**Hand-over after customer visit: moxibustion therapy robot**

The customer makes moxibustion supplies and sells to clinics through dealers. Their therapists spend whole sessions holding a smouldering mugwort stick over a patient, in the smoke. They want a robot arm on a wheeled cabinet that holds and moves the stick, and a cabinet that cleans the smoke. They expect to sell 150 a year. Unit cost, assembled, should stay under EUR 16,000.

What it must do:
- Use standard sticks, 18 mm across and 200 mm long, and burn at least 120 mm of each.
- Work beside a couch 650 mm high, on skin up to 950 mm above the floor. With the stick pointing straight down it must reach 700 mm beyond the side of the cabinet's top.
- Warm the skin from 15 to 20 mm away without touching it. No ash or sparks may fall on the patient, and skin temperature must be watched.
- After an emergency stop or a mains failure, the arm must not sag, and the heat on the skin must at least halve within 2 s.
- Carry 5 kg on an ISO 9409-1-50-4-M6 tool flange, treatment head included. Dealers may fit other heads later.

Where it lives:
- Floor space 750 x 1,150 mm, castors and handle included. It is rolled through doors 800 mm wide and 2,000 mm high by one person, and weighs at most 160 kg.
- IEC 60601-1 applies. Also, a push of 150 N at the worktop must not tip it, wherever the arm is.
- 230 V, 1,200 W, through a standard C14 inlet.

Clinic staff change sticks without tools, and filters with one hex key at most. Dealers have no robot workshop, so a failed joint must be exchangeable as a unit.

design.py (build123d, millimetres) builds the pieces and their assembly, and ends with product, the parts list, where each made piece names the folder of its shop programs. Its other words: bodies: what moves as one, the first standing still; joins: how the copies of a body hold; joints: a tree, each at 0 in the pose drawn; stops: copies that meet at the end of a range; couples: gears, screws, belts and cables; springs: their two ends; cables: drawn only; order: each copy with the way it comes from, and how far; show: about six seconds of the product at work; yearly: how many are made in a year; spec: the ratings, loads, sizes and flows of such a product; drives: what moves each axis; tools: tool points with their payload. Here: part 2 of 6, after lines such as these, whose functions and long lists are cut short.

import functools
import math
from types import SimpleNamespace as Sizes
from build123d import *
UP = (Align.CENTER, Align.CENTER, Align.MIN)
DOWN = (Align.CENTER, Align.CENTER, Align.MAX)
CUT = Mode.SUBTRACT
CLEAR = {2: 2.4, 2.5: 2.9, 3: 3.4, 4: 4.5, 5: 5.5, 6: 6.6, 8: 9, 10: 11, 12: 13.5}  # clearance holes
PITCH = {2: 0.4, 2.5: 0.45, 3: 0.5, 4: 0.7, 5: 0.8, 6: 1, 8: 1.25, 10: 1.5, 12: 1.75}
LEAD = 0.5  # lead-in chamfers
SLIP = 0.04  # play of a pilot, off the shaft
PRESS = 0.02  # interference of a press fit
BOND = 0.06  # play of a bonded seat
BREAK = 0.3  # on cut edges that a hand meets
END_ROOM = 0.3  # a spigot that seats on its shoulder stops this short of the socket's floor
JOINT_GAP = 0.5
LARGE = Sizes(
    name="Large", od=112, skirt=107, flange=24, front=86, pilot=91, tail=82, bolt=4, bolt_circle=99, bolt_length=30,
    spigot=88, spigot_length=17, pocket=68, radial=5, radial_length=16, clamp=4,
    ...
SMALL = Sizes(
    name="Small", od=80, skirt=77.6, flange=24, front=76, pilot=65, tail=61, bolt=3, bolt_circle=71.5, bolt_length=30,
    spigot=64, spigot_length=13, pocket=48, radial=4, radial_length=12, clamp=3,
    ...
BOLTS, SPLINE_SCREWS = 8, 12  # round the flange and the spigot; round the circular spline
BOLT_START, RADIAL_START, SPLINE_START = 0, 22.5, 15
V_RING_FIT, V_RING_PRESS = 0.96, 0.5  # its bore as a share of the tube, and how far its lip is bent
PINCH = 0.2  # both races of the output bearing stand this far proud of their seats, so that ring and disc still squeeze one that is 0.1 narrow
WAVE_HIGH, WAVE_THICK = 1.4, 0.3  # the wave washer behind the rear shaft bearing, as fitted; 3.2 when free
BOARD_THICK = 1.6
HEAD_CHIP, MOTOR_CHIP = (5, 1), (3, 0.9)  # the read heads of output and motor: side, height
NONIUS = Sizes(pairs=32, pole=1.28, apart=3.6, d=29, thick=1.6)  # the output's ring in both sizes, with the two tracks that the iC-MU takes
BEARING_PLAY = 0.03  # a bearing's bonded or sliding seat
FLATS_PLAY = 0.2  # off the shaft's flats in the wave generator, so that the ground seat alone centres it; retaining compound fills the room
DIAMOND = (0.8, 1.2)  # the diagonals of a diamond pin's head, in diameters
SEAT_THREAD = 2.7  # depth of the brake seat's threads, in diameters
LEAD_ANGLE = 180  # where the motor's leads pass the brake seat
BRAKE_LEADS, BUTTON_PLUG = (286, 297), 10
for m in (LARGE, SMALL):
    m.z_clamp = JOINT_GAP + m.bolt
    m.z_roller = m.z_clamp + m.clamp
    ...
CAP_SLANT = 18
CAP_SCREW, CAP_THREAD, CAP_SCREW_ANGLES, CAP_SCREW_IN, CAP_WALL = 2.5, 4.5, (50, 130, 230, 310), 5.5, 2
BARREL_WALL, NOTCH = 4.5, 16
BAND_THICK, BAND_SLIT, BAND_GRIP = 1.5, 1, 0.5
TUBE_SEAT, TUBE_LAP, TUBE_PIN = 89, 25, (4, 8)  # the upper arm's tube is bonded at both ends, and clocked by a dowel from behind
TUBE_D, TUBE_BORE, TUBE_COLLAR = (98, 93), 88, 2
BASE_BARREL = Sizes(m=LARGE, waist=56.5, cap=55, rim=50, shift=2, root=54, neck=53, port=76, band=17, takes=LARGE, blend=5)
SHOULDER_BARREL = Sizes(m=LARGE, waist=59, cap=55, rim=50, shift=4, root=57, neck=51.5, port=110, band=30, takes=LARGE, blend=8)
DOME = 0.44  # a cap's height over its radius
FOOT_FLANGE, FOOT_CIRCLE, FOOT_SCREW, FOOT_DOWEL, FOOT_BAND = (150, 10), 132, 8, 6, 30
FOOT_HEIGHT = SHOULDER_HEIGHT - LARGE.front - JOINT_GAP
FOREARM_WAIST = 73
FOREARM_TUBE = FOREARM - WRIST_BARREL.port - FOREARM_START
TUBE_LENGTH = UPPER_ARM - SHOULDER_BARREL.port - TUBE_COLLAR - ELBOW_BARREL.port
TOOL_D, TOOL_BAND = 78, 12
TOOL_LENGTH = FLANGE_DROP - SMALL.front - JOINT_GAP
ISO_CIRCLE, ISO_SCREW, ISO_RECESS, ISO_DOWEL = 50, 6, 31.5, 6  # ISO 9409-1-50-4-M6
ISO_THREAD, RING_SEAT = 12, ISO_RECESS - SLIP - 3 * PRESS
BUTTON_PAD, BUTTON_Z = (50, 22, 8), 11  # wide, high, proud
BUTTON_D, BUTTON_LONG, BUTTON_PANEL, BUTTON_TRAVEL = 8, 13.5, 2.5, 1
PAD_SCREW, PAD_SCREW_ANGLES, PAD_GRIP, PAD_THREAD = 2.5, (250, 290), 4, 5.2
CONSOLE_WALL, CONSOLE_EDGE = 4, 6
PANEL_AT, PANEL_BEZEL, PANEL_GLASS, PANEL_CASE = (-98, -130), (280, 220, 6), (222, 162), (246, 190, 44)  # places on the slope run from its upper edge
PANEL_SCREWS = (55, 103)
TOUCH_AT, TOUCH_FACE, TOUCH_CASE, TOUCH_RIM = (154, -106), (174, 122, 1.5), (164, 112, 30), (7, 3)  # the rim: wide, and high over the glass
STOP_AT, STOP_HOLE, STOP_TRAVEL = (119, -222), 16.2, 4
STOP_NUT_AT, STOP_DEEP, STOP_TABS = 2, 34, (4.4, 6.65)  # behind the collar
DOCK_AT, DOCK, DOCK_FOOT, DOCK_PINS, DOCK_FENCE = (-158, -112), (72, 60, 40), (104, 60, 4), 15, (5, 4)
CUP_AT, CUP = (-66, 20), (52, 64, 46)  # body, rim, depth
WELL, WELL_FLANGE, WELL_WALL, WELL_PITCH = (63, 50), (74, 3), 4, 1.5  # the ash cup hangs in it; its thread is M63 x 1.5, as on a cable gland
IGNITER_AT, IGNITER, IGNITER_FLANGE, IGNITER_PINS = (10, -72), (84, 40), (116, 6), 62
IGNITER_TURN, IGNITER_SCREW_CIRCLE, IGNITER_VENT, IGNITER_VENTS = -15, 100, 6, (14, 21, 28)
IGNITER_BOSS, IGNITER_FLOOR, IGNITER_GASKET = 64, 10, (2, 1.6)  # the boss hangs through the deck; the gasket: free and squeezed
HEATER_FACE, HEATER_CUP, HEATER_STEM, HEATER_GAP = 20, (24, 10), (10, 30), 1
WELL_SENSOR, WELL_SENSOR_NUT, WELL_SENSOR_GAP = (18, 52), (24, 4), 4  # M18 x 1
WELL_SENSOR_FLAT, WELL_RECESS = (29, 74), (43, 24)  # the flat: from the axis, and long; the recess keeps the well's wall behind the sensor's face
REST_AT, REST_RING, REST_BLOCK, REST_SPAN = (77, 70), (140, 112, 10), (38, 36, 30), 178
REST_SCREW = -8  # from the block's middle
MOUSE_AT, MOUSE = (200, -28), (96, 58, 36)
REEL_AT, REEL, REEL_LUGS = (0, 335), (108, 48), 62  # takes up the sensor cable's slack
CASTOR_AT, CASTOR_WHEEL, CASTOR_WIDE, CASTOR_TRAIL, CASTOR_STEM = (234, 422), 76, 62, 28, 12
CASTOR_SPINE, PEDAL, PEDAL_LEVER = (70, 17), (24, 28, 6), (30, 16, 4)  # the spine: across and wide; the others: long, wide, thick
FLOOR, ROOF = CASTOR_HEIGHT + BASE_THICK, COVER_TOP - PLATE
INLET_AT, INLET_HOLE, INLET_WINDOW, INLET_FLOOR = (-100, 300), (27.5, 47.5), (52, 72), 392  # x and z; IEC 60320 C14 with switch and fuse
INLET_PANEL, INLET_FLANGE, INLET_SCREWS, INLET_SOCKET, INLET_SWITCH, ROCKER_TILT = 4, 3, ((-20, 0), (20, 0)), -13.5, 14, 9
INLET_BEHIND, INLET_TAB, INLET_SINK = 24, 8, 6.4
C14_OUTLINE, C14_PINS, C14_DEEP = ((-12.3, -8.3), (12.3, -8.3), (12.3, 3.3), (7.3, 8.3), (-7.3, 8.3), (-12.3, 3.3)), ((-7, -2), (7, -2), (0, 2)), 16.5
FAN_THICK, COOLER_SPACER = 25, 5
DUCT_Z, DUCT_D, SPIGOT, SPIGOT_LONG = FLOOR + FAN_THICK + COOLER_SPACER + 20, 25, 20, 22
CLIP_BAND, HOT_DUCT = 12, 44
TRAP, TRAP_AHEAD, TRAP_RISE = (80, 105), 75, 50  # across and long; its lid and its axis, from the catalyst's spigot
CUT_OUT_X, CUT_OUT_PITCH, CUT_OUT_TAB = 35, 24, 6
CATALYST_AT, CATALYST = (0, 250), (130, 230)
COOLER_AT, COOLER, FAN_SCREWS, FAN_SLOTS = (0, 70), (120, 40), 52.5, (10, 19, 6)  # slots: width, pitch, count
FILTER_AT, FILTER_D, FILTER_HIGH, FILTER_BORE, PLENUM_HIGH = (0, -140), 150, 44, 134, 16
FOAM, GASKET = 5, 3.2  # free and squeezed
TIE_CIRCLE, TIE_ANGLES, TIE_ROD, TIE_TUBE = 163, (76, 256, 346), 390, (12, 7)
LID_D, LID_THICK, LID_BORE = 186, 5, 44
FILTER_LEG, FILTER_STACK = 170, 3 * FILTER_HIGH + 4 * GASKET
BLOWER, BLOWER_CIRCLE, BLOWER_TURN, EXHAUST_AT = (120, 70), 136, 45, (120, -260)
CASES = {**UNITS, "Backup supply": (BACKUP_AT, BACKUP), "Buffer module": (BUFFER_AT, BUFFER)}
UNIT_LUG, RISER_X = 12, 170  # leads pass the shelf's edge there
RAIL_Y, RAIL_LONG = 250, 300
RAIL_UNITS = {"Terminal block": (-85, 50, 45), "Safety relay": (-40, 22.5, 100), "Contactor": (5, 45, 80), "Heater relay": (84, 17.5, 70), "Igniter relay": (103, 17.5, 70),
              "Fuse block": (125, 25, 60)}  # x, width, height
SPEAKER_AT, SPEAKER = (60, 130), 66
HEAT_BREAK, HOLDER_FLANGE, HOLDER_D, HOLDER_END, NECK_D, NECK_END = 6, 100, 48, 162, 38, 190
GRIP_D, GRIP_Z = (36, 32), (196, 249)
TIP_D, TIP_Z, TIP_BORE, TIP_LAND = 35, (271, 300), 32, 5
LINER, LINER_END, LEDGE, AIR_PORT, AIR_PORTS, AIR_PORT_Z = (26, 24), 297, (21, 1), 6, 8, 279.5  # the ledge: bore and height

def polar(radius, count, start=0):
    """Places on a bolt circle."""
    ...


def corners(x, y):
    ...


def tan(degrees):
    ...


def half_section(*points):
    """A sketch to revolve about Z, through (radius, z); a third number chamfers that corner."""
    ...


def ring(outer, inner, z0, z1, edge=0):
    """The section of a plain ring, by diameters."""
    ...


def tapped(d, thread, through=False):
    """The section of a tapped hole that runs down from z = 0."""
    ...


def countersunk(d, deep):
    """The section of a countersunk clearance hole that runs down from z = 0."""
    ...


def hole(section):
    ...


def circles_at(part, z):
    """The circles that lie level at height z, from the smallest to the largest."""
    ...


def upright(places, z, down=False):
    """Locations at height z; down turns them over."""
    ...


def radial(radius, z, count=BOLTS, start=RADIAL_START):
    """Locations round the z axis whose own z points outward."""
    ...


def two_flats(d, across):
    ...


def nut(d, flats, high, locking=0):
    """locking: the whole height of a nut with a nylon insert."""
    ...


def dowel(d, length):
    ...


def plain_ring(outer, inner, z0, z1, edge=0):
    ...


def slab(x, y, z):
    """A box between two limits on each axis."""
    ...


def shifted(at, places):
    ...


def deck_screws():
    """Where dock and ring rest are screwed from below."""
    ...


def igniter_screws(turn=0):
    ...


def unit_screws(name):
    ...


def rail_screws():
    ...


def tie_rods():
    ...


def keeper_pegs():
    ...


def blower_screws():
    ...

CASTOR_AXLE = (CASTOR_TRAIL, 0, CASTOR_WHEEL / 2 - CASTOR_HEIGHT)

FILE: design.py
def make_castor_hood():
    """A spine between the two wheels."""
    with BuildPart() as hood:
        with Locations((0, 0, -8.2)):
            Cylinder(17, 24, align=DOWN)
        with BuildSketch(Plane.XZ):
            with Locations((CASTOR_TRAIL, CASTOR_AXLE[2])):
                Circle(CASTOR_SPINE[0] / 2)
            with Locations((0, -40)):
                Rectangle(30, 50)
        extrude(amount=CASTOR_SPINE[1] / 2, both=True)
        with Locations(Pos(*CASTOR_AXLE) * Rot(90, 0, 0)):
            Cylinder(4.05, CASTOR_WIDE, mode=CUT)
        Cylinder(7.05, 36.1, align=DOWN, mode=CUT)
    return hood.part


def make_castor_pedal():
    """The brake's tread and its upright release lever, at the spine's tail; the origin is on the axle."""
    root = CASTOR_WHEEL / 2 + 3
    with BuildPart() as pedal:
        with BuildSketch(Plane.XZ):
            with Locations((root - 2, 6)):
                RectangleRounded(16, 18, 3)
            with Locations(Pos(root + 1, 10) * Rot(0, 0, 100)):
                RectangleRounded(PEDAL_LEVER[0], PEDAL_LEVER[2], 1.5, align=(Align.MIN, Align.CENTER))
            Circle(CASTOR_SPINE[0] / 2, mode=CUT)
        extrude(amount=PEDAL_LEVER[1] / 2, both=True)
        with BuildSketch(Plane.XZ):
            with Locations(Pos(root, 6) * Rot(0, 0, 10)):
                RectangleRounded(PEDAL[0], PEDAL[2], 2.5, align=(Align.MIN, Align.CENTER))
        extrude(amount=PEDAL[1] / 2, both=True)
    return pedal.part


def make_castor_wheels():
    """Both on their axle."""
    half = [(4, 8.6), (CASTOR_WHEEL / 2 - 7, 8.6), (CASTOR_WHEEL / 2 - 7, CASTOR_WIDE / 2 - 1), (0, CASTOR_WIDE / 2 + 1)]
    with BuildPart() as wheels:
        revolve(half_section(*[(r, -z) for r, z in half[::-1]], *half), Axis.Z)
    return wheels.part


def make_castor_tyre():
    return plain_ring(CASTOR_WHEEL, CASTOR_WHEEL - 14, 9, CASTOR_WIDE / 2 - 1, 2)


# ---------------------------------------------------------------- deck

def make_panel_computer():
    with BuildPart() as panel:
        with BuildSketch():
            RectangleRounded(*PANEL_BEZEL[:2], 8)
        extrude(amount=PANEL_BEZEL[2])
        chamfer(panel.edges().group_by(Axis.Z)[-1], 1.5)
        with BuildSketch():
            RectangleRounded(*PANEL_CASE[:2], 6)
        extrude(amount=-PANEL_CASE[2])
        with Locations((0, 0, PANEL_BEZEL[2])):
            Box(*(size + 2.4 for size in PANEL_GLASS), 4, align=DOWN, mode=CUT)
        with Locations(*corners(*PANEL_SCREWS)):
            Cylinder(2, PANEL_BEZEL[2] - 1, align=UP, mode=CUT)
    return panel.part


def make_panel_glass():
    return slab(*[(-v / 2 + 0.1, v / 2 - 0.1) for v in PANEL_GLASS], (PANEL_BEZEL[2] - 4, PANEL_BEZEL[2] - 2.5))


def make_touch_screen():
    with BuildPart() as screen:
        with BuildSketch():
            RectangleRounded(*TOUCH_FACE[:2], 5)
        extrude(amount=TOUCH_FACE[2])
        with BuildSketch():
            RectangleRounded(*TOUCH_CASE[:2], 5)
        extrude(amount=-TOUCH_CASE[2])
        with Locations((0, 0, TOUCH_FACE[2])):
            Box(*(size - 2 * TOUCH_RIM[0] for size in TOUCH_FACE[:2]), TOUCH_RIM[1], align=DOWN, mode=CUT)
        with BuildSketch(Plane.XZ):  # its clips have a row of steps, for any wall from 2 to 6; the one that catches is drawn
            Polygon(*[(side * (TOUCH_CASE[0] / 2 + out), -CONSOLE_WALL - down) for side, out, down in ((1, 1, 0.1), (1, 0, 5), (-1, 0, 5), (-1, 1, 0.1))], align=None)
        extrude(amount=15, both=True)
    return screen.part


def make_stop_button_body():
    with BuildPart() as body:
        revolve(half_section((0, -9.5), (8, -9.5), (8, 0), (10, 0), (10, 5, 1), (6.7, 5), (6.7, 4 - STOP_TRAVEL), (0, 4 - STOP_TRAVEL)), Axis.Z)
    return body.part


def make_stop_button_head():
    with BuildPart() as head:
        revolve(half_section((0, 4), (6.6, 4), (6.6, 13), (15, 13, 1), (15, 27), (0, 27)), Axis.Z)
        fillet(head.edges().group_by(Axis.Z)[-1].filter_by(GeomType.CIRCLE), 4)
    return head.part


def make_stop_button_nut():
    with BuildPart() as part:
        revolve(ring(20, 16, -STOP_NUT_AT - 4, -STOP_NUT_AT), Axis.Z)
        with PolarLocations(10, 12):
            Cylinder(1, 20, mode=CUT)
    return part.part


def make_stop_button_contacts():
    """Two blocks, which clip onto the body behind its nut."""
    with BuildPart() as contacts:
        with BuildSketch(Plane.XY.offset(-9.5)):
            RectangleRounded(20, 20, 2)
        extrude(amount=-6)
        with Locations((0, 0, -15.5)):
            with GridLocations(8.8, 0, 2, 1):
                Box(8.5, 17.8, 12.5, align=DOWN)
        with Locations(*upright(corners(*STOP_TABS), -STOP_DEEP)):
            Box(2.8, 0.5, 6, align=UP)  # solder tabs
    return contacts.part


def make_tool_dock():
    """The nozzle touches its two pins to check the tool point."""
    with BuildPart() as dock:
        with BuildSketch():
            with Locations(((DOCK[0] - DOCK_FOOT[0]) / 2, 0)):
                RectangleRounded(*DOCK_FOOT[:2], 4)
        extrude(amount=DOCK_FOOT[2])
        with BuildSketch():
            RectangleRounded(*DOCK[:2], 4)
        extrude(amount=DOCK[2] + DOCK_FENCE[1])
        with Locations((DOCK_FENCE[0], 0, DOCK[2])):
            Box(*DOCK[:2], DOCK_FENCE[1], align=UP, mode=CUT)  # leaves a fence along its left side
        with Locations((-DOCK_PINS, 0, DOCK[2]), (DOCK_PINS, 0, DOCK[2])):
            Hole((6 - PRESS) / 2, 12)
        with Locations(*upright([(0, y - DOCK_AT[1]) for _, y in deck_screws()["Tool dock"]], 0, down=True)):
            add(hole(tapped(5, 10)), mode=CUT)
    return dock.part


def make_ash_cup():
    r, rim, deep = CUP[0] / 2, CUP[1] / 2, CUP[2]
    with BuildPart() as cup:
        revolve(half_section((0, -deep), (r, -deep, 1), (r, 0), (rim, 0), (rim, 3, 1), (r - 2, 3, 1), (r - 2, 3 - deep), (0, 3 - deep)), Axis.Z)
    return cup.part


def make_ash_well():
    """Keeps the ash cup's heat from the deck, and is shut below, so that nothing spilt reaches the electrics. Its flange is bedded in sealant."""
    r, deep, (flange, high) = WELL[0] / 2, WELL[1], WELL_FLANGE
    with BuildPart() as well:
        revolve(half_section((0, -deep), (r, -deep, 1), (r, 0), (flange / 2, 0), (flange / 2, high, 1),
                             (r - WELL_WALL, high, LEAD), (r - WELL_WALL, WELL_WALL - deep), (0, WELL_WALL - deep)), Axis.Z)
    return well.part


def igniter_vents():
    return [radial(IGNITER[0] / 2, z, 1, 270)[0] for z in IGNITER_VENTS]


DOCKED = IGNITER[1] + NECK_END  # height of the head's origin, when the nozzle's collar stands on the igniter's body
HEATER_TOP = DOCKED - LINER_END - HEATER_GAP
HEATER_SEAT = HEATER_TOP - HEATER_CUP[1]
BOSS_END = HEATER_SEAT - IGNITER_FLOOR
WELL_SENSOR_Z = DOCKED - (GRIP_Z[1] + TIP_Z[0]) / 2  # level with the ember cup's bare band


def well_sensor_place(radius):
    return radial(radius, WELL_SENSOR_Z, 1, 0)[0]


def igniter_body_section():
    r, high, well, seat, boss = IGNITER[0] / 2, IGNITER[1], TIP_D / 2 + 2, (HEATER_STEM[0] + BOND) / 2, IGNITER_BOSS / 2
    return half_section((seat, BOSS_END), (boss, BOSS_END, 1), (boss, 0), (IGNITER_FLANGE[0] / 2, 0, BREAK), (IGNITER_FLANGE[0] / 2, IGNITER_FLANGE[1], 1), (r, IGNITER_FLANGE[1]), (r, high - 12, BREAK),
                        (r - 3, high - 12), (r - 3, high, 1), (well, high, 2), (well, HEATER_SEAT), (seat, HEATER_SEAT))


def make_igniter_body():
    """The nozzle enters its well until the collar stands on its top. The ember cup then hangs 1 over the heater and the gauze 2, in the air that the vents let in.
    A lighting takes 60 s, 6 kJ, which warms this body by 6 K."""
    r, high = IGNITER[0] / 2, IGNITER[1]
    with BuildPart() as body:
        revolve(igniter_body_section(), Axis.Z)
        with Locations((0, 0, WELL_SENSOR_Z)):
            Cylinder(WELL_RECESS[0] / 2, WELL_RECESS[1], mode=CUT)
        add(slab((WELL_SENSOR_FLAT[0], r), (-r, r), (BOSS_END, BOSS_END + WELL_SENSOR_FLAT[1])), mode=CUT)
        with Locations(*upright(polar(IGNITER_PINS / 2, 3, 90), high)):
            Hole((6 - PRESS) / 2, 12)
        with Locations(*igniter_screws()):
            Hole(CLEAR[4] / 2)
        with Locations(*igniter_vents()):
            Hole(IGNITER_VENT / 2, r - TIP_D / 2)
        with Locations(well_sensor_place(WELL_SENSOR_FLAT[0])):
            Hole(WELL_SENSOR[0] / 2, WELL_SENSOR_FLAT[0] - TIP_D / 2)
    return body.part


def igniter_gasket_outline():
    with BuildSketch() as sheet:
        Circle(IGNITER_FLANGE[0] / 2 - 1)
        Circle(IGNITER_BOSS / 2 + 1, mode=CUT)
        with Locations(*igniter_screws()):
            Circle(CLEAR[4] / 2, mode=CUT)
    return sheet.sketch


def make_igniter_gasket():
    """Seals the deck's holes under the igniter, and keeps its heat off"""
    with BuildPart() as gasket:
        extrude(igniter_gasket_outline(), IGNITER_GASKET[0])
    return gasket.part


def make_igniter():
    """A silicon nitride disc whose element is buried in it, so that nothing live lies bare, in a ceramic cup. At 950 C it puts 23 kW/m2 on the stick through gauze and grate,
    twice what sets mugwort smouldering."""
    (d, long), r, face = HEATER_STEM, HEATER_CUP[0] / 2, HEATER_FACE
    with BuildPart() as heater:
        revolve(half_section((0, HEATER_SEAT - long), (d / 2, HEATER_SEAT - long, 0.5), (d / 2, HEATER_SEAT), (r, HEATER_SEAT), (r, HEATER_TOP, 0.5), (0, HEATER_TOP)), Axis.Z)
        revolve(ring(face + 1, face, HEATER_TOP - 1, HEATER_TOP), Axis.Z, mode=CUT)  # between disc and cup
    return heater.part


def make_well_sensor():
    """Lets the igniter glow only while the ember cup is in the well."""
    return dowel(*WELL_SENSOR)


def make_well_sensor_nut():
    return nut(WELL_SENSOR[0], *WELL_SENSOR_NUT)


def make_rest_ring():
    with BuildPart() as part:
        revolve(ring(REST_RING[0], REST_RING[1], 0, REST_RING[2], 2), Axis.Z)
        with Locations(*radial(REST_RING[0] / 2, REST_RING[2] / 2, 2, 0)):
            add(hole(tapped(4, 8)), mode=CUT)
    return part.part


def make_rest_block():
    """The ring's screw runs along x."""
    with BuildPart() as block:
        Box(*REST_BLOCK, align=UP)
        with Locations(Pos(REST_BLOCK[0] / 2, 0, REST_BLOCK[2] - 10) * Rot(0, 90, 0)):
            CounterBoreHole(CLEAR[4] / 2, 4, 14)
        with Locations(*upright([(REST_SCREW, 0)], 0, down=True)):
            add(hole(tapped(5, 9.5)), mode=CUT)
    return block.part


def make_mouse():
    long, wide, high = MOUSE
    rows = ((-0.5, 0.3, 0.22), (-0.42, 0.68, 0.45), (-0.2, 0.92, 0.8), (0.1, 1, 1), (0.32, 0.88, 0.88), (0.45, 0.55, 0.55), (0.5, 0.2, 0.25))
    with BuildPart() as mouse:
        for along, across, up in rows:
            with BuildSketch(Plane.YZ.offset(along * long)):
                with Locations((0, 0.33 * high)):
                    Ellipse(across * wide / 2, up * 0.67 * high)
        loft()
        split(bisect_by=Plane.XY)
    return mouse.part


# ---------------------------------------------------------------- purifier and electrics

def stub(at, way, long=SPIGOT_LONG):
    """A hose spigot."""
    with BuildPart() as part:
        with Locations(Plane(at, z_dir=way)):
            Cylinder(SPIGOT / 2, long, align=UP)
    return part.part


def make_catalyst():
    r, high = CATALYST[0] / 2, CATALYST[1]
    with BuildPart() as can:
        revolve(half_section((0, 0), (r + 18, 0), (r + 18, 3), (r, 3), (r, high, 8), (0, high)), Axis.Z)
        add(stub((0, -45, high - 1), (0, 0, 1)))
        add(stub((0, 2 - r, DUCT_Z - FLOOR), (0, -1, 0)))
        with Locations(*polar(r + 10, 4, 45)):
            Hole(CLEAR[6] / 2)
    return can.part


def make_cooler_fan():
    side = COOLER[0]
    with BuildPart() as fan:
        with BuildSketch():
            RectangleRounded(side, side, 6)
            Circle(side / 2 - 2, mode=CUT)
            Circle(21)
            with PolarLocations(39, 7):
                Rectangle(42, 4, rotation=15)
            with Locations(*corners(FAN_SCREWS, FAN_SCREWS)):
                Circle(CLEAR[4] / 2, mode=CUT)
        extrude(amount=FAN_THICK)
    return fan.part


def make_cooler_spacer():
    """Keeps the hot cooler off the fan's frame."""
    return plain_ring(8, 4.3, 0, COOLER_SPACER)


def cut_out_screws():
    return polar(CUT_OUT_PITCH / 2, 2)


CUT_OUT_SEAT = Pos(CUT_OUT_X, -COOLER[0] / 2, COOLER[1] / 2) * Rot(90, 0, 0)


def make_cooler():
    side, high = COOLER
    with BuildPart() as cooler:
        with BuildSketch():
            RectangleRounded(side, side, 4)
            with GridLocations(8, 0, 12, 1):
                Rectangle(5, 92, mode=CUT)  # between the fins
            with Locations(*corners(FAN_SCREWS, FAN_SCREWS)):
                Circle(CLEAR[4] / 2, mode=CUT)
        extrude(amount=high)
        for way in (-1, 1):
            add(stub((0, way * (side / 2 - 1), high / 2), (0, way, 0), 16))
        with Locations(*[CUT_OUT_SEAT * place for place in upright(cut_out_screws(), 0)]):
            Hole(1.5, 7)
    return cooler.part


def make_cooler_cut_out():
    """A half-inch disc thermostat on the cooler's outlet end: if the fan stalls, it turns the catalyst's heater off before the filters are hot."""
    with BuildPart() as thermostat:
        revolve(half_section((0, 0), (8.5, 0), (8.5, 2), (7.5, 2), (7.5, 11, 0.4), (0, 11)), Axis.Z)
        with BuildSketch():
            SlotCenterToCenter(CUT_OUT_PITCH, 8)
            with Locations(*cut_out_screws()):
                Circle(CLEAR[3] / 2, mode=CUT)
        extrude(amount=0.7)
        with Locations(*upright(polar(CUT_OUT_TAB, 2), 11)):
            Box(0.8, 6.3, 9, align=UP)
    return thermostat.part


def clamp_band(z):
    """The band and screw housing of a clamp round a spigot, from z down."""
    with BuildPart() as clamp:
        revolve(ring(DUCT_D + 0.4, SPIGOT, z - CLIP_BAND, z), Axis.Z)
        with Locations((DUCT_D / 2 + 2, 0, z - 4)):
            Box(6, 14, 6)
    return clamp.part


def make_hot_duct():
    """A lined steel coupling with a band at each end; the cooler slides into it."""
    with BuildPart() as duct:
        revolve(ring(DUCT_D - 1, SPIGOT, 0, HOT_DUCT), Axis.Z)
        add([clamp_band(CLIP_BAND), clamp_band(HOT_DUCT)])
    return duct.part


def make_ash_trap():
    """Stands on the catalyst's inlet and keeps ash, sparks and tar drops from it; its lid is unscrewed by hand from the left door."""
    r, long = TRAP[0] / 2, TRAP[1]
    with BuildPart() as trap:
        with Locations(Pos(0, -TRAP_AHEAD, TRAP_RISE) * Rot(-90, 0, 0)):
            add(hole(half_section((0, 0), (r + 2, 0, 2), (r + 2, 14), (r, 14), (r, long, 4), (0, long))))
        Cylinder(DUCT_D / 2, TRAP_RISE, align=UP)
        add(clamp_band(0))
        add(stub((0, 0, TRAP_RISE + r - 2), (0, 0, 1), SPIGOT_LONG + 2))
    return trap.part


def make_filter_plenum():
    r, floor = LID_D / 2, PLENUM_HIGH / 2
    with BuildPart() as plenum:
        revolve(half_section((SPIGOT / 2 + 0.05, 0), (r, 0, 1), (r, PLENUM_HIGH, 1), (FILTER_BORE / 2, PLENUM_HIGH, LEAD), (FILTER_BORE / 2, floor), (SPIGOT / 2 + 0.05, floor)), Axis.Z)
        with Locations(*tie_rods()):
            Hole(CLEAR[6] / 2)
        with Locations(*keeper_pegs()):
            Hole(3)
    return plenum.part


def make_filter_leg():
    """Lifts the filters to the door."""
    return plain_ring(*TIE_TUBE, 0, FILTER_LEG)


def make_filter_spacer():
    """The lid stops on it when the gaskets are squeezed."""
    return plain_ring(*TIE_TUBE, 0, FILTER_STACK)


def make_lid_nut():
    """DIN 466 M6, turned by hand."""
    with BuildPart() as part:
        revolve(half_section((3, 0), (6, 0), (6, 7.8), (12, 7.8), (12, 13.8), (3, 13.8)), Axis.Z)
    return part.part


def make_hose_nipple():
    r, bore = SPIGOT / 2, SPIGOT / 2 - 2
    with BuildPart() as nipple:
        revolve(half_section((bore, -8), (r, -8, LEAD), (r, 0), (r + 3, 0), (r + 3, 4), (r, 4), (r, SPIGOT_LONG, LEAD), (bore, SPIGOT_LONG)), Axis.Z)
    return nipple.part


def make_hose_clip():
    """A worm-drive clip at a spigot's end; the hose's wall under its band is drawn with it"""
    return clamp_band(0)


def make_filter():
    with BuildPart() as cartridge:
        revolve(half_section((0, 3), (FILTER_BORE / 2, 3), (FILTER_BORE / 2, 0), (FILTER_D / 2, 0), (FILTER_D / 2, FILTER_HIGH), (FILTER_BORE / 2, FILTER_HIGH),
                             (FILTER_BORE / 2, FILTER_HIGH - 3), (0, FILTER_HIGH - 3)), Axis.Z)
    return cartridge.part


def make_filter_gasket():
    """Self-adhesive on its upper face. The spacers let it be squeezed by 36 %, half from either side."""
    return plain_ring(FILTER_D, FILTER_BORE, 0, FOAM)


def lid_outline():
    with BuildSketch() as lid:
        Circle(LID_D / 2)
        Circle(LID_BORE / 2, mode=CUT)
        with Locations(*tie_rods()):
            Circle(CLEAR[6] / 2, mode=CUT)
    return lid.sketch


def make_filter_lid():
    with BuildPart() as lid:
        extrude(lid_outline(), LID_THICK)
        with Locations(*blower_screws()):
            Hole(2)
        with Locations(*keeper_pegs()):
            Hole(3)
    return lid.part


def make_tie_rod():
    with BuildPart() as rod:
        Cylinder(3, TIE_ROD, align=DOWN)
    return rod.part


def make_blower():
    r, high = BLOWER[0] / 2, BLOWER[1]
    with BuildPart() as blower:
        revolve(half_section((LID_BORE / 2, 0), (r + 6, 0), (r + 6, 4), (r - 7, 4), (r - 7, 42, 6), (26, 42), (26, high, 2), (0, high), (0, 20), (LID_BORE / 2, 20)), Axis.Z)
        add(Rot(0, 0, BLOWER_TURN) * stub((0, 12 - r, 24), (0, -1, 0), 36))
        with Locations(*blower_screws()):
            Cylinder(CLEAR[4] / 2, 8, mode=CUT)
    return blower.part


def shelf_unit(name):
    """A vented case with a lug along each end."""
    at, (long, wide, high) = CASES[name]
    with BuildPart() as unit:
        Box(long, wide, high, align=UP)
        Box(long, wide + 2 * UNIT_LUG, 2, align=UP)
        with Locations((0, 0, high)):
            with GridLocations(0, 12, 1, int(wide / 20)):
                Box(long - 30, 4, 2, mode=CUT)
        with Locations(*[(x - at[0], y - at[1]) for x, y in unit_screws(name)]):
            Hole(CLEAR[4] / 2)
    return unit.part


def make_din_rail():
    """EN 60715, 35 x 7.5."""
    with BuildPart() as rail:
        with BuildSketch(Plane.YZ):
            Polygon((-13.5, 0), (13.5, 0), (13.5, 6.5), (17.5, 6.5), (17.5, 7.5), (12.5, 7.5), (12.5, 1), (-12.5, 1), (-12.5, 7.5), (-17.5, 7.5), (-17.5, 6.5), (-13.5, 6.5), align=None)
        extrude(amount=RAIL_LONG / 2, both=True)
        with Locations(*[(x, 0) for x, _ in rail_screws()]):
            Hole(CLEAR[4] / 2)
    return rail.part


def rail_unit(name):
    """A housing whose foot hooks round the rail."""
    _, wide, high = RAIL_UNITS[name]
    with BuildPart() as unit:
        with BuildSketch(Plane.YZ):
            Polygon((-28, 3), (-16.5, 3), (-16.5, 6.5), (-17.5, 6.5), (-17.5, 7.5), (17.5, 7.5), (17.5, 6.5), (16.5, 6.5), (16.5, 3), (28, 3),
                    (28, high - 18), (18, high - 18), (18, high), (-18, high), (-18, high - 18), (-28, high - 18), align=None)
        extrude(amount=wide / 2, both=True)
    return unit.part


def make_loudspeaker():
    with BuildPart() as speaker:
        with BuildSketch():
            RectangleRounded(SPEAKER, SPEAKER, 6)
            with Locations(*corners(26.5, 26.5)):
                Circle(CLEAR[4] / 2, mode=CUT)
        extrude(amount=-3)
        revolve(half_section((0, -3), (30, -3), (16, -18), (22, -18), (22, -33), (0, -33)), Axis.Z)
    return speaker.part


def make_cable_reel():
    """A light spring takes in the sensor cable, and pays out 1.2 m more as the arm swings away."""
    with BuildPart() as reel:
        revolve(half_section((0, 0), (REEL[0] / 2, 0), (REEL[0] / 2, REEL[1], 4), (0, REEL[1])), Axis.Z)
        with BuildSketch():
            SlotCenterToCenter(2 * REEL_LUGS, 12)
            with Locations(*polar(REEL_LUGS, 2)):
                Circle(CLEAR[4] / 2, mode=CUT)
        extrude(amount=2)
    return reel.part


def make_mains_inlet():
    """IEC 60320 C14 with switch and fuse drawer."""
    wide, high = INLET_HOLE
    pins = shifted((0, INLET_SOCKET), C14_PINS)
    with BuildPart() as inlet:
        with BuildSketch():
            RectangleRounded(wide + 3.5, high + 4, 2)
            with Locations(*INLET_SCREWS):
                Circle(5)
            make_hull()
        extrude(amount=INLET_FLANGE)
        with BuildSketch():
            RectangleRounded(wide - 0.4, high - 0.4, 2.3)
        extrude(amount=-INLET_BEHIND)
        with BuildSketch(Plane.XY.offset(INLET_FLANGE)):
            Polygon(*shifted((0, INLET_SOCKET), C14_OUTLINE), align=None)
        extrude(amount=-C14_DEEP, mode=CUT)
        with Locations(*upright(pins, INLET_FLANGE - C14_DEEP)):
            Box(2, 4, 15, align=UP)
        with Locations(*upright(pins + shifted((0, INLET_SWITCH), corners(4, 3.5)), -INLET_BEHIND)):
            Box(0.8, 4.8, INLET_TAB, align=DOWN)
        with Locations((0, INLET_SWITCH, INLET_FLANGE)):
            Box(19.2, 13, 9, align=DOWN, mode=CUT)
        with Locations(*upright(INLET_SCREWS, INLET_FLANGE)):
            CounterSinkHole(CLEAR[3] / 2, INLET_SINK / 2)
        with BuildSketch(Plane.XY.offset(INLET_FLANGE)):  # the fuse drawer
            with Locations((0, 0.3)):
                Rectangle(24, 8)
                Rectangle(23, 7, mode=CUT)
            with Locations((0, -2.7)):
                Rectangle(7, 2)
        extrude(amount=-1.5, mode=CUT)
    return inlet.part


def make_mains_rocker():
    with BuildPart() as rocker:
        with BuildSketch(Plane.XZ):
            Polygon((-8.8, 3.2), (0, 1.8), (8.8, 3.2), (8.2, -3), (-8.2, -3), align=None)
        extrude(amount=6.3, both=True)
    return rocker.part


def make_earth_lug():
    with BuildPart() as lug:
        with BuildSketch():
            Circle(5)
            Rectangle(16, 5, align=(Align.MAX, Align.CENTER))
            Circle(2.65, mode=CUT)
        extrude(amount=0.8)
        with Locations((-13, 0, 2.3)):
            Cylinder(2.3, 8, rotation=(0, 90, 0))
    return lug.part


def make_mains_plug():
    """IEC 60320 C13, moulded onto the cord."""
    with BuildPart() as plug:
        with BuildSketch():
            Polygon(*C14_OUTLINE, align=None)
            with Locations(*C14_PINS):
                Rectangle(2, 4, mode=CUT)
        extrude(amount=-C14_DEEP)
        with BuildSketch():
            RectangleRounded(28, 20, 3)
        with BuildSketch(Plane.XY.offset(34)):
            RectangleRounded(15, 14, 5)
        loft()
    return plug.part


# ---------------------------------------------------------------- joint cartridge

def spline_screws(m):
    return polar(m.spline_circle / 2, SPLINE_SCREWS, SPLINE_START)


def ring_screws(m):
    return polar(m.bolt_circle / 2, 4, BOLT_START + 180 / BOLTS)


def disc_screws(m):
    return polar(m.disc_circle / 2, BOLTS, RADIAL_START)


def boss_pins(m):
    return polar(m.pin_circle / 2, 2, m.pin_angle)


def thread_for(d, length, grip):
    """How deep a screw's hole is tapped."""
    return round(length - grip + 2 * PITCH[d], 1)


def cartridge_body(m):
    """Carries the output bearing, the circular spline, the front shaft bearing and the stator, all on one axis."""
    stator, ball = m.stator[0] / 2 + BOND / 2, (m.ball[1] + BEARING_PLAY) / 2
    with BuildPart() as body:
        revolve(half_section(
            (m.skirt / 2, 0), (m.od / 2, 0, BREAK), (m.od / 2, m.flange, BREAK), (m.pilot / 2 - SLIP / 2, m.flange), (m.pilot / 2 - SLIP / 2, m.z_web + 4),
            (m.tail / 2, m.z_room + 2), (m.tail / 2, m.z_tail, LEAD), (stator, m.z_tail, LEAD), (stator, m.z_stack), (stator - 1.2, m.z_stack),
            (stator - 1.2, m.z_room), (ball, m.z_room, LEAD), (ball, m.z_ball), (m.shaft_seal[1] / 2, m.z_ball),
            (m.shaft_seal[1] / 2, m.z_web, 0.3), (m.spline[0] / 2, m.z_web), (m.spline[0] / 2, m.z_disc, LEAD), (m.roller[1] / 2, m.z_disc),
            (m.roller[1] / 2, m.z_roller + PINCH, LEAD), (m.skirt / 2, m.z_roller + PINCH)), Axis.Z)
        with Locations(*upright(polar(m.bolt_circle / 2, BOLTS, BOLT_START), m.flange)):
            Hole(CLEAR[m.bolt] / 2, m.flange)
        with Locations(*upright(ring_screws(m), m.z_roller + PINCH, down=True)):
            add(hole(tapped(m.ring_screw[0], thread_for(*m.ring_screw, m.clamp + PINCH))), mode=CUT)
        with Locations(*upright(spline_screws(m), m.z_web, down=True)):
            add(hole(tapped(m.spline_screw, m.spline_length - m.spline[1] + 1)), mode=CUT)
        with Locations(*upright(polar(m.cover_circle / 2, 4), m.z_tail)):
            add(hole(tapped(m.small_screw, SEAT_THREAD * m.small_screw)), mode=CUT)
    return body.part


def clamp_ring(m):
    """Holds the crossed roller bearing's outer race, and carries the output seal. Four screws of its own keep the cartridge together."""
    with BuildPart() as part:
        revolve(ring(m.skirt - 0.2, m.lip[1], m.z_clamp, m.z_roller, 0.3), Axis.Z)
        with Locations(*upright(polar(m.bolt_circle / 2, BOLTS, BOLT_START), m.z_roller)):
            Hole(CLEAR[m.bolt] / 2)
        with Locations(*upright(ring_screws(m), m.z_roller)):
            Hole(CLEAR[m.ring_screw[0]] / 2)
    return part.part


def radial_height(m):
    """The radial screws stand this far inside the face of a port."""
    return (m.spigot_length - JOINT_GAP) / 2


def output_flange(m):
    """The cup stands on its hub, with a dowel, a diamond pin and class 12.9 screws. Friction alone holds 8 x 11 kN x 0.15 x 15 = 198 N m in the large joints,
    and 6 x 7.5 kN x 0.15 x 9.5 = 64 N m in the small."""
    spigot, end, floor, seat = m.spigot / 2 - SLIP / 2, -m.spigot_length, -2, m.roller[0] / 2 - BEARING_PLAY / 2
    with BuildPart() as flange:
        revolve(half_section(
            (m.pocket / 2, end, LEAD), (spigot, end, 1), (spigot, m.z_clamp - 1, 0.3), (m.lip[0] / 2, m.z_clamp - 1), (m.lip[0] / 2, m.z_roller, 0.3),
            (seat, m.z_roller), (seat, m.z_disc - PINCH, LEAD), (m.boss[0] / 2, m.z_disc - PINCH), (m.boss[0] / 2, m.z_cup, 0.3), (m.boss[1] / 2, m.z_cup, 0.3), (m.boss[1] / 2, m.z_roller),
            (m.tube[1] / 2, m.z_roller), (m.tube[1] / 2, floor, 2), (m.pocket / 2, floor)), Axis.Z)
        with Locations(*upright(polar(m.boss_circle / 2, m.boss_count), m.z_cup)):
            add(hole(tapped(m.boss_screw, thread_for(m.boss_screw, m.boss_length, m.boss[2]))), mode=CUT)
        with Locations(*upright(boss_pins(m), m.z_cup)):
            Hole((m.pin[0] - PRESS) / 2, m.pin_depth)
        with Locations(*upright(disc_screws(m), m.z_disc - PINCH)):
            add(hole(tapped(m.disc_screw[0], thread_for(*m.disc_screw, m.disc + PINCH))), mode=CUT)
        with Locations(*radial(spigot, -JOINT_GAP - radial_height(m))):
            add(hole(tapped(m.radial, (m.spigot - m.pocket) / 2 + 1, through=True)), mode=CUT)
    return flange.part


def diamond_pin(m):
    """Two narrow lands on its head clock the cup. It is relieved toward the round dowel, along x, so that their distance may stray by 0.07"""
    (d, long), shank = m.pin, m.pin_depth - LEAD  # the round shank ends under the flange's face
    with BuildPart() as pin:
        add(dowel(d, long))
        with BuildSketch(Plane.XY.offset(shank)):
            Circle(d)
            Polygon(*[(x * d * DIAMOND[0] / 2, y * d * DIAMOND[1] / 2) for x, y in polar(1, 4)], mode=CUT)
        extrude(amount=long - shank, mode=CUT)
    return pin.part

def clamp_disc(m):
    """A steel ring round the flange's hub; eight screws close to its rim draw it onto the inner race."""
    with BuildPart() as part:
        revolve(ring(m.lip[0], m.boss[0] + 0.2, m.z_disc, m.z_cup), Axis.Z)
        with Locations(*upright(disc_screws(m), m.z_cup)):
            add(hole(countersunk(m.disc_screw[0], m.disc)), mode=CUT)
    return part.part


def cable_tube(m):
    """Centres the cup on the flange, guards the harness and turns the output encoder's ring."""
    outer, inner = (d / 2 for d in m.tube)
    head, end = m.boss[1] / 2 - BOND / 2, m.z_board + BOARD_THICK
    with BuildPart() as tube:
        revolve(half_section((inner, m.z_roller), (head, m.z_roller, 0.3), (head, m.z_cup + m.boss[2] - 0.5, 0.3), (outer, m.z_cup + m.boss[2] - 0.5),
                             (outer, end, 0.3), (inner, end, 0.3)), Axis.Z)
    return tube.part


def rotor_shaft(m):
    bore, seat, journal, abut = m.shaft_bore / 2, m.seat / 2, m.ball[0] / 2 + PRESS / 4, m.ball_split / 2 - 0.3
    rotor, z_rotor = m.rotor_bore / 2 - BOND / 2, m.z_stack - 2
    with BuildPart() as shaft:
        revolve(half_section(
            (bore, m.z_spline), (seat + PRESS / 2, m.z_spline, 0.3), (seat + PRESS / 2, m.z_web - 0.3), (journal, m.z_web - 0.3, 0.3), (journal, m.z_room),
            (abut, m.z_room), (abut, m.z_room + 1), (rotor + 1.5, m.z_room + 1), (rotor + 1.5, z_rotor), (rotor, z_rotor),
            (rotor, z_rotor + m.stator[2] + 4, LEAD), (abut, z_rotor + m.stator[2] + 4), (abut, m.z_rear), (journal, m.z_rear),
            (journal, m.z_cover + m.ball[2] + 0.5, 0.3), (seat, m.z_cover + m.ball[2] + 0.5), (seat, m.z_hub), (m.ring_seat / 2 - BOND / 2, m.z_hub),
            (m.ring_seat / 2 - BOND / 2, m.z_end, 0.3), (bore, m.z_end)), Axis.Z)
        for across, z0, z1 in ((m.flats - FLATS_PLAY, m.z_spline, m.z_web - 0.3), (m.flats, m.z_brake, m.z_hub)):  # flats drive wave generator and brake disc
            with Locations((0, across / 2 + 2, z0), (0, -across / 2 - 2, z0)):
                Box(m.seat, 4, z1 - z0, align=UP, mode=CUT)
    return shaft.part


def lead_place(m):
    return polar((m.brake[0] + m.stator[0]) / 4 - 0.3, 1, LEAD_ANGLE)


def phase_pads(m):
    return [(m.phases[0], k * m.phases[1]) for k in (-1, 0, 1)]


def brake_pads(m, circle=None):
    return [polar((circle or m.brake_leads) / 2, 1, angle)[0] for angle in BRAKE_LEADS]


def brake_seat(m):
    """Closes the motor, and carries the brake and the board's posts. The rear shaft bearing slides in it, against a wave washer."""
    pilot, bore, lip = m.stator[0] / 2, (m.ball[1] + BEARING_PLAY) / 2, m.ball[1] / 2 - 2
    with BuildPart() as seat:
        revolve(half_section((bore, m.z_rear, 0.3), (bore + 1.3, m.z_rear), (bore + 1.3, m.z_cover), (pilot, m.z_cover, LEAD), (pilot, m.z_tail), (m.tail / 2, m.z_tail), (m.tail / 2, m.z_brake, 0.3),
                             (lip, m.z_brake), (lip, m.z_brake - 1), (bore, m.z_brake - 1)), Axis.Z)
        with Locations(*upright(polar(m.cover_circle / 2, 4), m.z_brake)):
            Hole(CLEAR[m.small_screw] / 2, m.z_brake - m.z_tail)
        with Locations(*upright(polar(m.brake_circle / 2, 3) + polar(m.post_circle / 2, 4, 45), m.z_brake)):
            Hole(m.small_screw / 2)
        with Locations(*upright(lead_place(m), m.z_brake)):
            Hole(m.small_screw / 2 + 0.75)
    return seat.part


def lead_bush(m):
    return plain_ring(m.small_screw + 1.5, 1.35 * m.small_screw, m.z_cover, m.z_brake)


def wave_washer(m):
    """Three waves, drawn at its fitted height."""
    rise = (WAVE_HIGH - WAVE_THICK) / 2
    rims = [Edge.make_spline([(x, y, rise * (1 + math.cos(3 * math.atan2(y, x)))) for x, y in polar(d / 2, 36)], periodic=True) for d in m.wave[::-1]]
    with BuildPart() as washer:
        extrude(Face.make_surface_from_curves(*rims), WAVE_THICK, dir=(0, 0, 1))
    return washer.part


def drive_board(m):
    with BuildPart() as board:
        with BuildSketch():
            Circle(m.board / 2)
            Circle(m.board_hole / 2, mode=CUT)
            with Locations(*polar(m.post_circle / 2, 4, 45)):
                Circle(m.small_screw / 2 + 0.1, mode=CUT)
            with Locations(*phase_pads(m)):
                Circle(m.phases[2] / 2, mode=CUT)
        extrude(amount=BOARD_THICK)
    return board.part


def roller_outer(m):
    pitch, half, middle = m.roller_pitch / 2 + 0.25, 0.7 * m.roller_size, (m.z_roller + m.z_disc) / 2
    with BuildPart() as race:
        revolve(half_section((pitch, m.z_roller), (m.roller[1] / 2, m.z_roller, 0.6), (m.roller[1] / 2, m.z_disc, 0.6), (pitch, m.z_disc),
                             (pitch, middle + half), (pitch + half, middle), (pitch, middle - half)), Axis.Z)
    return race.part


def roller_inner(m):
    """The row of crossed rollers is drawn as one ridge"""
    pitch, half, middle = m.roller_pitch / 2, 0.7 * m.roller_size, (m.z_roller + m.z_disc) / 2
    with BuildPart() as race:
        revolve(half_section((m.roller[0] / 2, m.z_roller, 0.6), (pitch - 0.25, m.z_roller), (pitch - 0.25, middle - half), (pitch, middle - half), (pitch + half, middle),
                             (pitch, middle + half), (pitch - 0.25, middle + half), (pitch - 0.25, m.z_disc), (m.roller[0] / 2, m.z_disc, 0.6)), Axis.Z)
    return race.part


def lip_seal(shaft, bore, wide):
    case, lip = bore / 2, shaft / 2
    with BuildPart() as seal:
        revolve(half_section((lip + 0.8, 0), (case, 0, 0.3), (case, wide), (case - 1, wide), (case - 1, 1), (lip + 1.4, 1), (lip + 0.9, 0.8 * wide),
                             (lip, 0.8 * wide), (lip, 0.6 * wide)), Axis.Z)
    return seal.part


def tube_seal(m):
    """A V-ring on the cable tube: its lip runs on the rotor shaft's end, and keeps the grease from brake and board. It is drawn free."""
    r, z = m.tube[0] / 2, m.z_spline
    bore, lip = V_RING_FIT * r, z + V_RING_PRESS
    with BuildPart() as seal:
        revolve(half_section((bore, z - 4.5), (r + 2.5, z - 4.5), (r + 2.5, z - 2.5), (r + 1.1, z - 2.2), (r + 2.1, lip), (r + 1.1, lip), (bore, z - 2)), Axis.Z)
    return seal.part


def circular_spline(m):
    """The fine teeth are drawn as smooth faces"""
    with BuildPart() as spline:
        revolve(half_section((0.501 * m.teeth, m.z_spline), (m.spline[0] / 2 - SLIP / 4, m.z_spline, 0.5), (m.spline[0] / 2 - SLIP / 4, m.z_web, 0.6), (0.501 * m.teeth, m.z_web)), Axis.Z)
        with Locations(*upright(spline_screws(m), m.z_web)):
            Hole(m.spline_screw / 2 + 0.25)
    return spline.part


def flexspline(m):
    r, t, boss, low = 0.4965 * m.teeth, 0.012 * m.teeth, m.boss[0] / 2, m.z_cup
    with BuildPart() as cup:
        revolve(half_section((m.boss[1] / 2, low), (boss, low), (boss, low + t), (r - 4 * t, low + t), (r - t / 2, low + 4 * t), (r - t / 2, m.z_spline - t), (r, m.z_spline),
                             (r, m.z_web - 0.5), (r - 1.5 * t, m.z_web - 0.5), (r - 1.5 * t, low + 4.5 * t), (r - 4.5 * t, low + 2 * t), (boss, low + 2 * t),
                             (boss, low + m.boss[2]), (m.boss[1] / 2, low + m.boss[2])), Axis.Z)
        with Locations(*upright(polar(m.boss_circle / 2, m.boss_count), low + m.boss[2])):
            Hole(CLEAR[m.boss_screw] / 2)
        with Locations(*upright(boss_pins(m), low + m.boss[2])):
            Hole(m.pin[0] / 2 + 0.01)
    return cup.part


def wave_generator(m):
    """Hollow cam with its thin ball bearing; the ellipse, a few tenths, is drawn round"""
    top, track, gap = m.z_web - 0.3, 0.41 * m.teeth, 0.028 * m.teeth
    with BuildPart() as cam:
        with Locations((0, 0, m.z_spline)):
            Cylinder(0.475 * m.teeth, top - m.z_spline, align=UP)
        revolve(ring(2 * (track + gap), 2 * (track - gap), top - 2, top), Axis.Z, mode=CUT)
        extrude(Pos(0, 0, m.z_spline) * two_flats(m.seat, m.flats + SLIP), top - m.z_spline, mode=CUT)
    return cam.part


def stator(m):
    outer, inner, long = m.stator[0] / 2, m.stator[1] / 2, m.stator[2]
    z0, z1, edge = m.z_stack, m.z_stack + long, 0.3 * m.winding
    with BuildPart() as part:
        revolve(half_section((inner, z0), (inner + 1.3, z0), (inner + 1.3, z0 - m.winding, edge), (outer - 2.2, z0 - m.winding, edge), (outer - 2.2, z0), (outer, z0),
                             (outer, z1), (outer - 2.2, z1), (outer - 2.2, z1 + m.winding, edge), (inner + 1.3, z1 + m.winding, edge), (inner + 1.3, z1), (inner, z1)), Axis.Z)
        with Locations((0, 0, z0)):
            with PolarLocations(inner, m.slots):
                Box(2, 1.2, long, align=UP, mode=CUT)  # slot mouths
    return part.part


def rotor(m):
    outer = m.stator[1] / 2 - 0.6
    with BuildPart() as part:
        revolve(ring(2 * outer, m.rotor_bore, m.z_stack - 2, m.z_stack + m.stator[2] + 2), Axis.Z)
        with Locations((0, 0, m.z_stack - 2)):
            with PolarLocations(outer, m.poles):
                Box(3, 0.5, m.stator[2] + 4, align=UP, mode=CUT)  # between the magnets
    return part.part


def brake_body(m):
    """Back plate, armature, springs and coil as one."""
    z, bore, pocket = m.z_brake, m.ring_seat / 2 + 3.5, m.brake_circle / 2 - 2.5
    with BuildPart() as body:
        revolve(half_section((bore, z), (m.brake[0] / 2, z), (m.brake[0] / 2, z + m.brake[1], 0.3), (bore, z + m.brake[1]), (bore, z + 4.1), (pocket, z + 4.1), (pocket, z + 0.9), (bore, z + 0.9)), Axis.Z)
        with Locations(*upright(polar(m.brake_circle / 2, 3), z + m.brake[1])):
            CounterBoreHole(CLEAR[m.small_screw] / 2, m.small_screw + 0.05, m.small_screw + 0.5)
    return body.part


def brake_disc(m):
    with BuildPart() as disc:
        with BuildSketch(Plane.XY.offset(m.z_brake + 1)):
            Circle(m.brake_circle / 2 - 3)
            add(two_flats(m.seat + 0.06, m.flats + 0.06), mode=CUT)
        extrude(amount=3)
    return disc.part


def motor_encoder_ring(m):
    """It has as many poles as the motor, so its read head gives the angle for commutation as soon as it is switched on.
    The magnet is the outer half of the rim; the inner half is the steel hub's wall, which keeps its field from the output's ring."""
    bore, top, inner, outer, web = m.ring_seat / 2, m.z_brake + m.brake[1] + 0.5, NONIUS.d / 2 + 0.5, m.motor_ring / 2, m.z_track - NONIUS.thick - 0.5
    with BuildPart() as part:
        revolve(half_section((bore, m.z_hub), (bore + 3, m.z_hub), (bore + 3, top), (outer, top), (outer, m.z_track), (inner, m.z_track), (inner, web), (bore, web)), Axis.Z)
    return part.part


def output_encoder_ring(m):
    return plain_ring(NONIUS.d, m.tube[0] + BOND, m.z_track - NONIUS.thick, m.z_track)


def read_head(side, high):
    with BuildPart() as chip:
        Box(side, side, high, align=DOWN)
    return chip.part


def make_encoder_read_head():
    return read_head(*HEAD_CHIP)


def make_motor_read_head():
    """Reads the field's direction, and so takes any pole width."""
    return read_head(*MOTOR_CHIP)


# ---------------------------------------------------------------- arm links

def barrel_front(b):
    """How far the barrel's front face lies from the port's axis."""
    return b.m.front - b.m.flange if b.m else BASE_BARREL.port


def cap_plane(b):
    return Plane((-b.shift, 0, b.rim), x_dir=(1, 0, tan(CAP_SLANT)), z_dir=(-tan(CAP_SLANT), 0, 1))


def cap_screws(radius):
    return [polar(radius - CAP_SCREW_IN, 1, angle)[0] for angle in CAP_SCREW_ANGLES]


def socket_depth(m):
    return m.spigot_length - JOINT_GAP


def circle_on(plane, radius):
    with BuildSketch(plane) as disc:
        Circle(radius)
    return disc.sketch


def barrel_skin(b):
    """A barrel and its port as one smooth body."""
    front, mouth = barrel_front(b), b.m.od / 2 if b.m else BASE_BARREL.neck
    heights = [(-front, mouth), (-0.7 * front, (3 * mouth + b.waist) / 4), (0, b.waist)]
    with BuildPart() as skin:
        loft([circle_on(Plane(plane.location * Rot(0, 0, 180)), r) for plane, r in [(Plane.XY.offset(z), r) for z, r in heights] + [(cap_plane(b), b.cap)]])
        with Locations(Rot(0, 90, 0)):
            Cone(b.root, b.neck, b.port, align=UP)
        one, other = sorted((f for f in skin.faces() if f.geom_type != GeomType.PLANE), key=lambda f: -f.area)[:2]
        fillet([e for e in one.edges() if e in other.edges()], b.blend)
        split(bisect_by=cap_plane(b), keep=Keep.BOTTOM)
    return skin.part


def port_bore(b):
    return (b.takes.spigot - 9 if b.takes else TUBE_SEAT - 10) / 2


def barrel_mouth(b):
    return b.m.pilot / 2 - 2 if b.m else port_bore(BASE_BARREL)


def barrel_throat(b):
    return b.cap - CAP_SCREW_IN - 4


def harness_notch(b):
    return Plane(cap_plane(b).location * Pos(b.cap - 4 - NOTCH / 2, 0, 0))


def notched(b):
    """Whether the throat is too tight for the harness to pass the cartridge's tail."""
    return b.m and barrel_throat(b) < b.m.tail / 2 + 2


def barrel_room(b):
    """The cored hollow, without the seats."""
    front, cavity, mouth, throat = barrel_front(b), b.waist - BARREL_WALL, barrel_mouth(b), barrel_throat(b)
    behind_seat = (min(cavity, b.m.od / 2 - BARREL_WALL), 20 - front) if b.m else (cavity, 50 - front)
    with BuildPart() as room:
        revolve(half_section((0, -front - 1), (mouth, -front - 1), (mouth, -front + (14 if b.m else 20)), behind_seat, (cavity, -5), (0, -5)), Axis.Z)
        loft([circle_on(Plane.XY.offset(-5), cavity), circle_on(cap_plane(b).offset(-9), throat), circle_on(cap_plane(b).offset(1), throat)], ruled=True)
        extrude(circle_on(Plane.YZ, port_bore(b)), b.port + TUBE_LAP + 1)
        if b is SHOULDER_BARREL:  # its long port is lightened behind the socket
            add(port_face(b) * hole(half_section((0, -b.port), (b.neck - 6, -b.port), (b.neck - 6, -30), (port_bore(b), -21), (0, -21))))
        if notched(b):
            extrude(circle_on(harness_notch(b).offset(1), NOTCH / 2), -0.5 * b.cap)
        if b.m:  # room for the cartridge's tail
            revolve(half_section((0, -6), (b.m.tail / 2 + 1.5, -6), (b.m.tail / 2 + 1.5, b.m.z_brake - b.m.front + b.m.small_screw + 2.5, 1.5), (0, b.m.z_brake - b.m.front + b.m.small_screw + 2.5)), Axis.Z)
    return room.part


def socket(m, neck, band):
    """What is cut into a port whose face lies on z = 0: the spigot's seat, the band's recess and the radial screws' holes."""
    recess = neck - BAND_THICK
    with BuildPart() as cuts:
        revolve(half_section((0, 1), (m.spigot / 2 + LEAD, 1), (m.spigot / 2 + LEAD, 0), (m.spigot / 2, -LEAD), (m.spigot / 2, -socket_depth(m)), (0, -socket_depth(m))), Axis.Z)
        revolve(ring(2 * neck + 24, 2 * recess, -band, 1), Axis.Z)
        with Locations(*radial(recess - 0.1, -radial_height(m))):
            add(hole(countersunk(m.radial, recess - m.spigot / 2 + 1)))
    return cuts.part


def port_face(b):
    """The port's face, with z pointing out of it."""
    return Pos(b.port, 0, 0) * Rot(0, 90, 0)


def tube_pin(z, radius=TUBE_SEAT / 2):
    return radial(radius, z, 1, 0)[0]


def barrel(b):
    front = barrel_front(b)
    with BuildPart() as casting:
        add(barrel_skin(b))
        if not b.takes:  # a spigot that is bonded into the tube
            add(port_face(b) * hole(half_section((0, 0), (TUBE_SEAT / 2 - BOND, 0), (TUBE_SEAT / 2 - BOND, TUBE_LAP, LEAD), (0, TUBE_LAP))))
        add(barrel_room(b), mode=CUT)
        if b.takes:
            add(port_face(b) * socket(b.takes, b.neck, b.band), mode=CUT)
        else:
            with Locations(port_face(b) * tube_pin(TUBE_LAP / 2)):
                Hole((TUBE_PIN[0] - PRESS) / 2, TUBE_PIN[1])
        if b.m:
            revolve(half_section((0, -front), (b.m.pilot / 2 + LEAD, -front), (b.m.pilot / 2, LEAD - front), (b.m.pilot / 2, 20 - front), (0, 20 - front)), Axis.Z, mode=CUT)
            with Locations(*upright(polar(b.m.bolt_circle / 2, BOLTS, BOLT_START), -front, down=True)):
                add(hole(tapped(b.m.bolt, bolt_thread(b.m))), mode=CUT)
        else:
            add(Pos(0, 0, -front) * Rot(180, 0, 0) * socket(LARGE, BASE_BARREL.neck, BASE_BARREL.band), mode=CUT)
        with Locations(*[cap_plane(b).location * Pos(x, y) for x, y in cap_screws(b.cap)]):
            add(hole(tapped(CAP_SCREW, CAP_THREAD)), mode=CUT)
    return casting.part


def bolt_thread(m):
    return m.bolt_length - (m.flange - m.z_clamp) + 1.2


def dome(radius, inset=0):
    with BuildSketch(Plane.XZ) as section:
        with BuildLine():
            rim, crown = radius - inset, DOME * radius - inset
            Polyline((0, crown), (0, 0), (rim, 0), (rim, 1))
            Bezier((rim, 1), (rim - 1, 0.55 * crown), (0.5 * rim, crown), (0, crown))
        make_face()
    return section.sketch


def cap(radius):
    with BuildPart() as room:
        revolve(dome(radius, CAP_WALL), Axis.Z)
        with Locations(*cap_screws(radius)):
            Cylinder(4.2, radius, align=UP, mode=CUT)  # screw bosses
    with BuildPart() as part:
        revolve(dome(radius), Axis.Z)
        add(room.part, mode=CUT)
        with Locations(*upright(cap_screws(radius), 2.5 + radius)):
            CounterBoreHole(CLEAR[CAP_SCREW] / 2, 2.5, radius)
    return part.part


def band(neck, wide, eye=False):
    """A slit ring that springs over the radial screws; it is drawn free, smaller than its seat."""
    with BuildPart() as part:
        revolve(ring(2 * neck - BAND_GRIP, 2 * (neck - BAND_THICK) - BAND_GRIP, -wide + 0.3, -0.1, 0.3), Axis.Z)
        with Locations((neck, 0, 0)):
            Box(10, BAND_SLIT, 3 * wide, mode=CUT)
        if eye:
            with Locations(Pos(-neck, 0, -0.4 * wide) * Rot(0, 90, 0)):
                Cylinder(2.5, 10, mode=CUT)
    return part.part


def make_arm_foot():
    r, flange = LARGE.od / 2, FOOT_FLANGE[0] / 2
    with BuildPart() as foot:
        revolve(half_section((port_bore(BASE_BARREL), 0, LEAD), (flange, 0, LEAD), (flange, FOOT_FLANGE[1], 1), (r, FOOT_FLANGE[1], 2), (r, FOOT_HEIGHT), (port_bore(BASE_BARREL), FOOT_HEIGHT)), Axis.Z)
        add(Pos(0, 0, FOOT_HEIGHT) * socket(LARGE, r, FOOT_BAND), mode=CUT)
        chamfer(circles_at(foot, FOOT_HEIGHT - FOOT_BAND)[-1], BREAK)
        with Locations(*upright(polar(FOOT_CIRCLE / 2, 4, 45), FOOT_FLANGE[1])):
            Hole(CLEAR[FOOT_SCREW] / 2)
        with Locations(*upright(polar(FOOT_CIRCLE / 2, 2, 90), FOOT_FLANGE[1])):
            Hole(FOOT_DOWEL / 2 + 0.01)
    return foot.part


def make_tube_end_ring():
    """Bonded into the upper arm's tube; its spigot is that of an output flange."""
    spigot, seat, end = LARGE.spigot / 2 - SLIP / 2, TUBE_SEAT / 2 - BOND, END_ROOM - socket_depth(LARGE)
    with BuildPart() as part:
        revolve(half_section((LARGE.pocket / 2, end, LEAD), (spigot, end, 1), (spigot, 0), (TUBE_D[0] / 2, 0), (TUBE_D[0] / 2, TUBE_COLLAR), (seat, TUBE_COLLAR),
                             (seat, TUBE_COLLAR + TUBE_LAP, LEAD), (seat - 3, TUBE_COLLAR + TUBE_LAP), (seat - 3, 6), (LARGE.pocket / 2, 0)), Axis.Z)
        with Locations(*radial(spigot, -radial_height(LARGE))):
            add(hole(tapped(LARGE.radial, (LARGE.spigot - LARGE.pocket) / 2 + 1, through=True)), mode=CUT)
        with Locations(tube_pin(TUBE_COLLAR + TUBE_LAP / 2)):
            Hole((TUBE_PIN[0] - PRESS) / 2, TUBE_PIN[1])
    return part.part


def tube_pins():
    return [tube_pin(z, d / 2) for z, d in zip((TUBE_LAP / 2, TUBE_LENGTH - TUBE_LAP / 2), TUBE_D)]


def make_upper_arm_tube():
    seat, bore, lap = TUBE_SEAT / 2, TUBE_BORE / 2, TUBE_LAP + 1
    with BuildPart() as tube:
        revolve(half_section((seat, 0, 0.3), (TUBE_D[0] / 2, 0, 0.3), (TUBE_D[0] / 2, TUBE_LENGTH / 2), (TUBE_D[1] / 2, TUBE_LENGTH, 0.3), (seat, TUBE_LENGTH, 0.3),
                             (seat, TUBE_LENGTH - lap), (bore, TUBE_LENGTH - lap), (bore, lap), (seat, lap)), Axis.Z)
        with Locations(*tube_pins()):
            Hole(TUBE_PIN[0] / 2 + 0.01, TUBE_PIN[1])
    return tube.part


def make_forearm_tube():
    """Its root holds the roll joint's cartridge."""
    spigot, end = SMALL.spigot / 2 - SLIP / 2, FOREARM_TUBE + socket_depth(SMALL) - END_ROOM
    with BuildPart() as tube:
        revolve(half_section((SMALL.pilot / 2, 0, LEAD), (SMALL.od / 2, 0, 0.3), (SMALL.od / 2, 16), (FOREARM_WAIST / 2 + 1, 80), (FOREARM_WAIST / 2, FOREARM_TUBE, 0.3), (spigot, FOREARM_TUBE),
                             (spigot, end, 1), (SMALL.pocket / 2, end, LEAD), (SMALL.pocket / 2, FOREARM_TUBE - 20), (SMALL.pilot / 2, FOREARM_TUBE - 40)), Axis.Z)
        with Locations(*upright(polar(SMALL.bolt_circle / 2, BOLTS, BOLT_START), 0, down=True)):
            add(hole(tapped(SMALL.bolt, bolt_thread(SMALL))), mode=CUT)
        with Locations(*radial(spigot, FOREARM_TUBE + radial_height(SMALL))):
            add(hole(tapped(SMALL.radial, (SMALL.spigot - SMALL.pocket) / 2 + 1, through=True)), mode=CUT)
    return tube.part


def pad_screws(radius):
    return [radial(radius, BUTTON_Z, 1, angle)[0] for angle in PAD_SCREW_ANGLES]


def button_place(radius):
    return radial(radius, BUTTON_Z, 1, sum(PAD_SCREW_ANGLES) / 2)[0]


def make_tool_flange():
    """Its tool face, ISO 9409-1-50-4-M6, lies on z = 0."""
    r = TOOL_D / 2
    with BuildPart() as flange:
        revolve(half_section((ISO_RECESS / 2, 0, LEAD), (r, 0, 1), (r, TOOL_LENGTH), (10, TOOL_LENGTH), (10, 5), (ISO_RECESS / 2, 5)), Axis.Z)
        add(Pos(0, 0, TOOL_LENGTH) * socket(SMALL, r, TOOL_BAND), mode=CUT)
        with Locations(*upright(polar(ISO_CIRCLE / 2, 4, 45), 0, down=True)):
            add(hole(tapped(ISO_SCREW, ISO_THREAD)), mode=CUT)
        with Locations(*upright(polar(ISO_CIRCLE / 2, 1), 0, down=True)):
            Hole(ISO_DOWEL / 2 + 0.01, 8)
        with Locations(button_place(r)):
            Hole(BUTTON_D / 2 + 0.25, r)  # for the button and its leads
        with Locations(*pad_screws(r)):
            add(hole(tapped(PAD_SCREW, PAD_THREAD)), mode=CUT)
    return flange.part
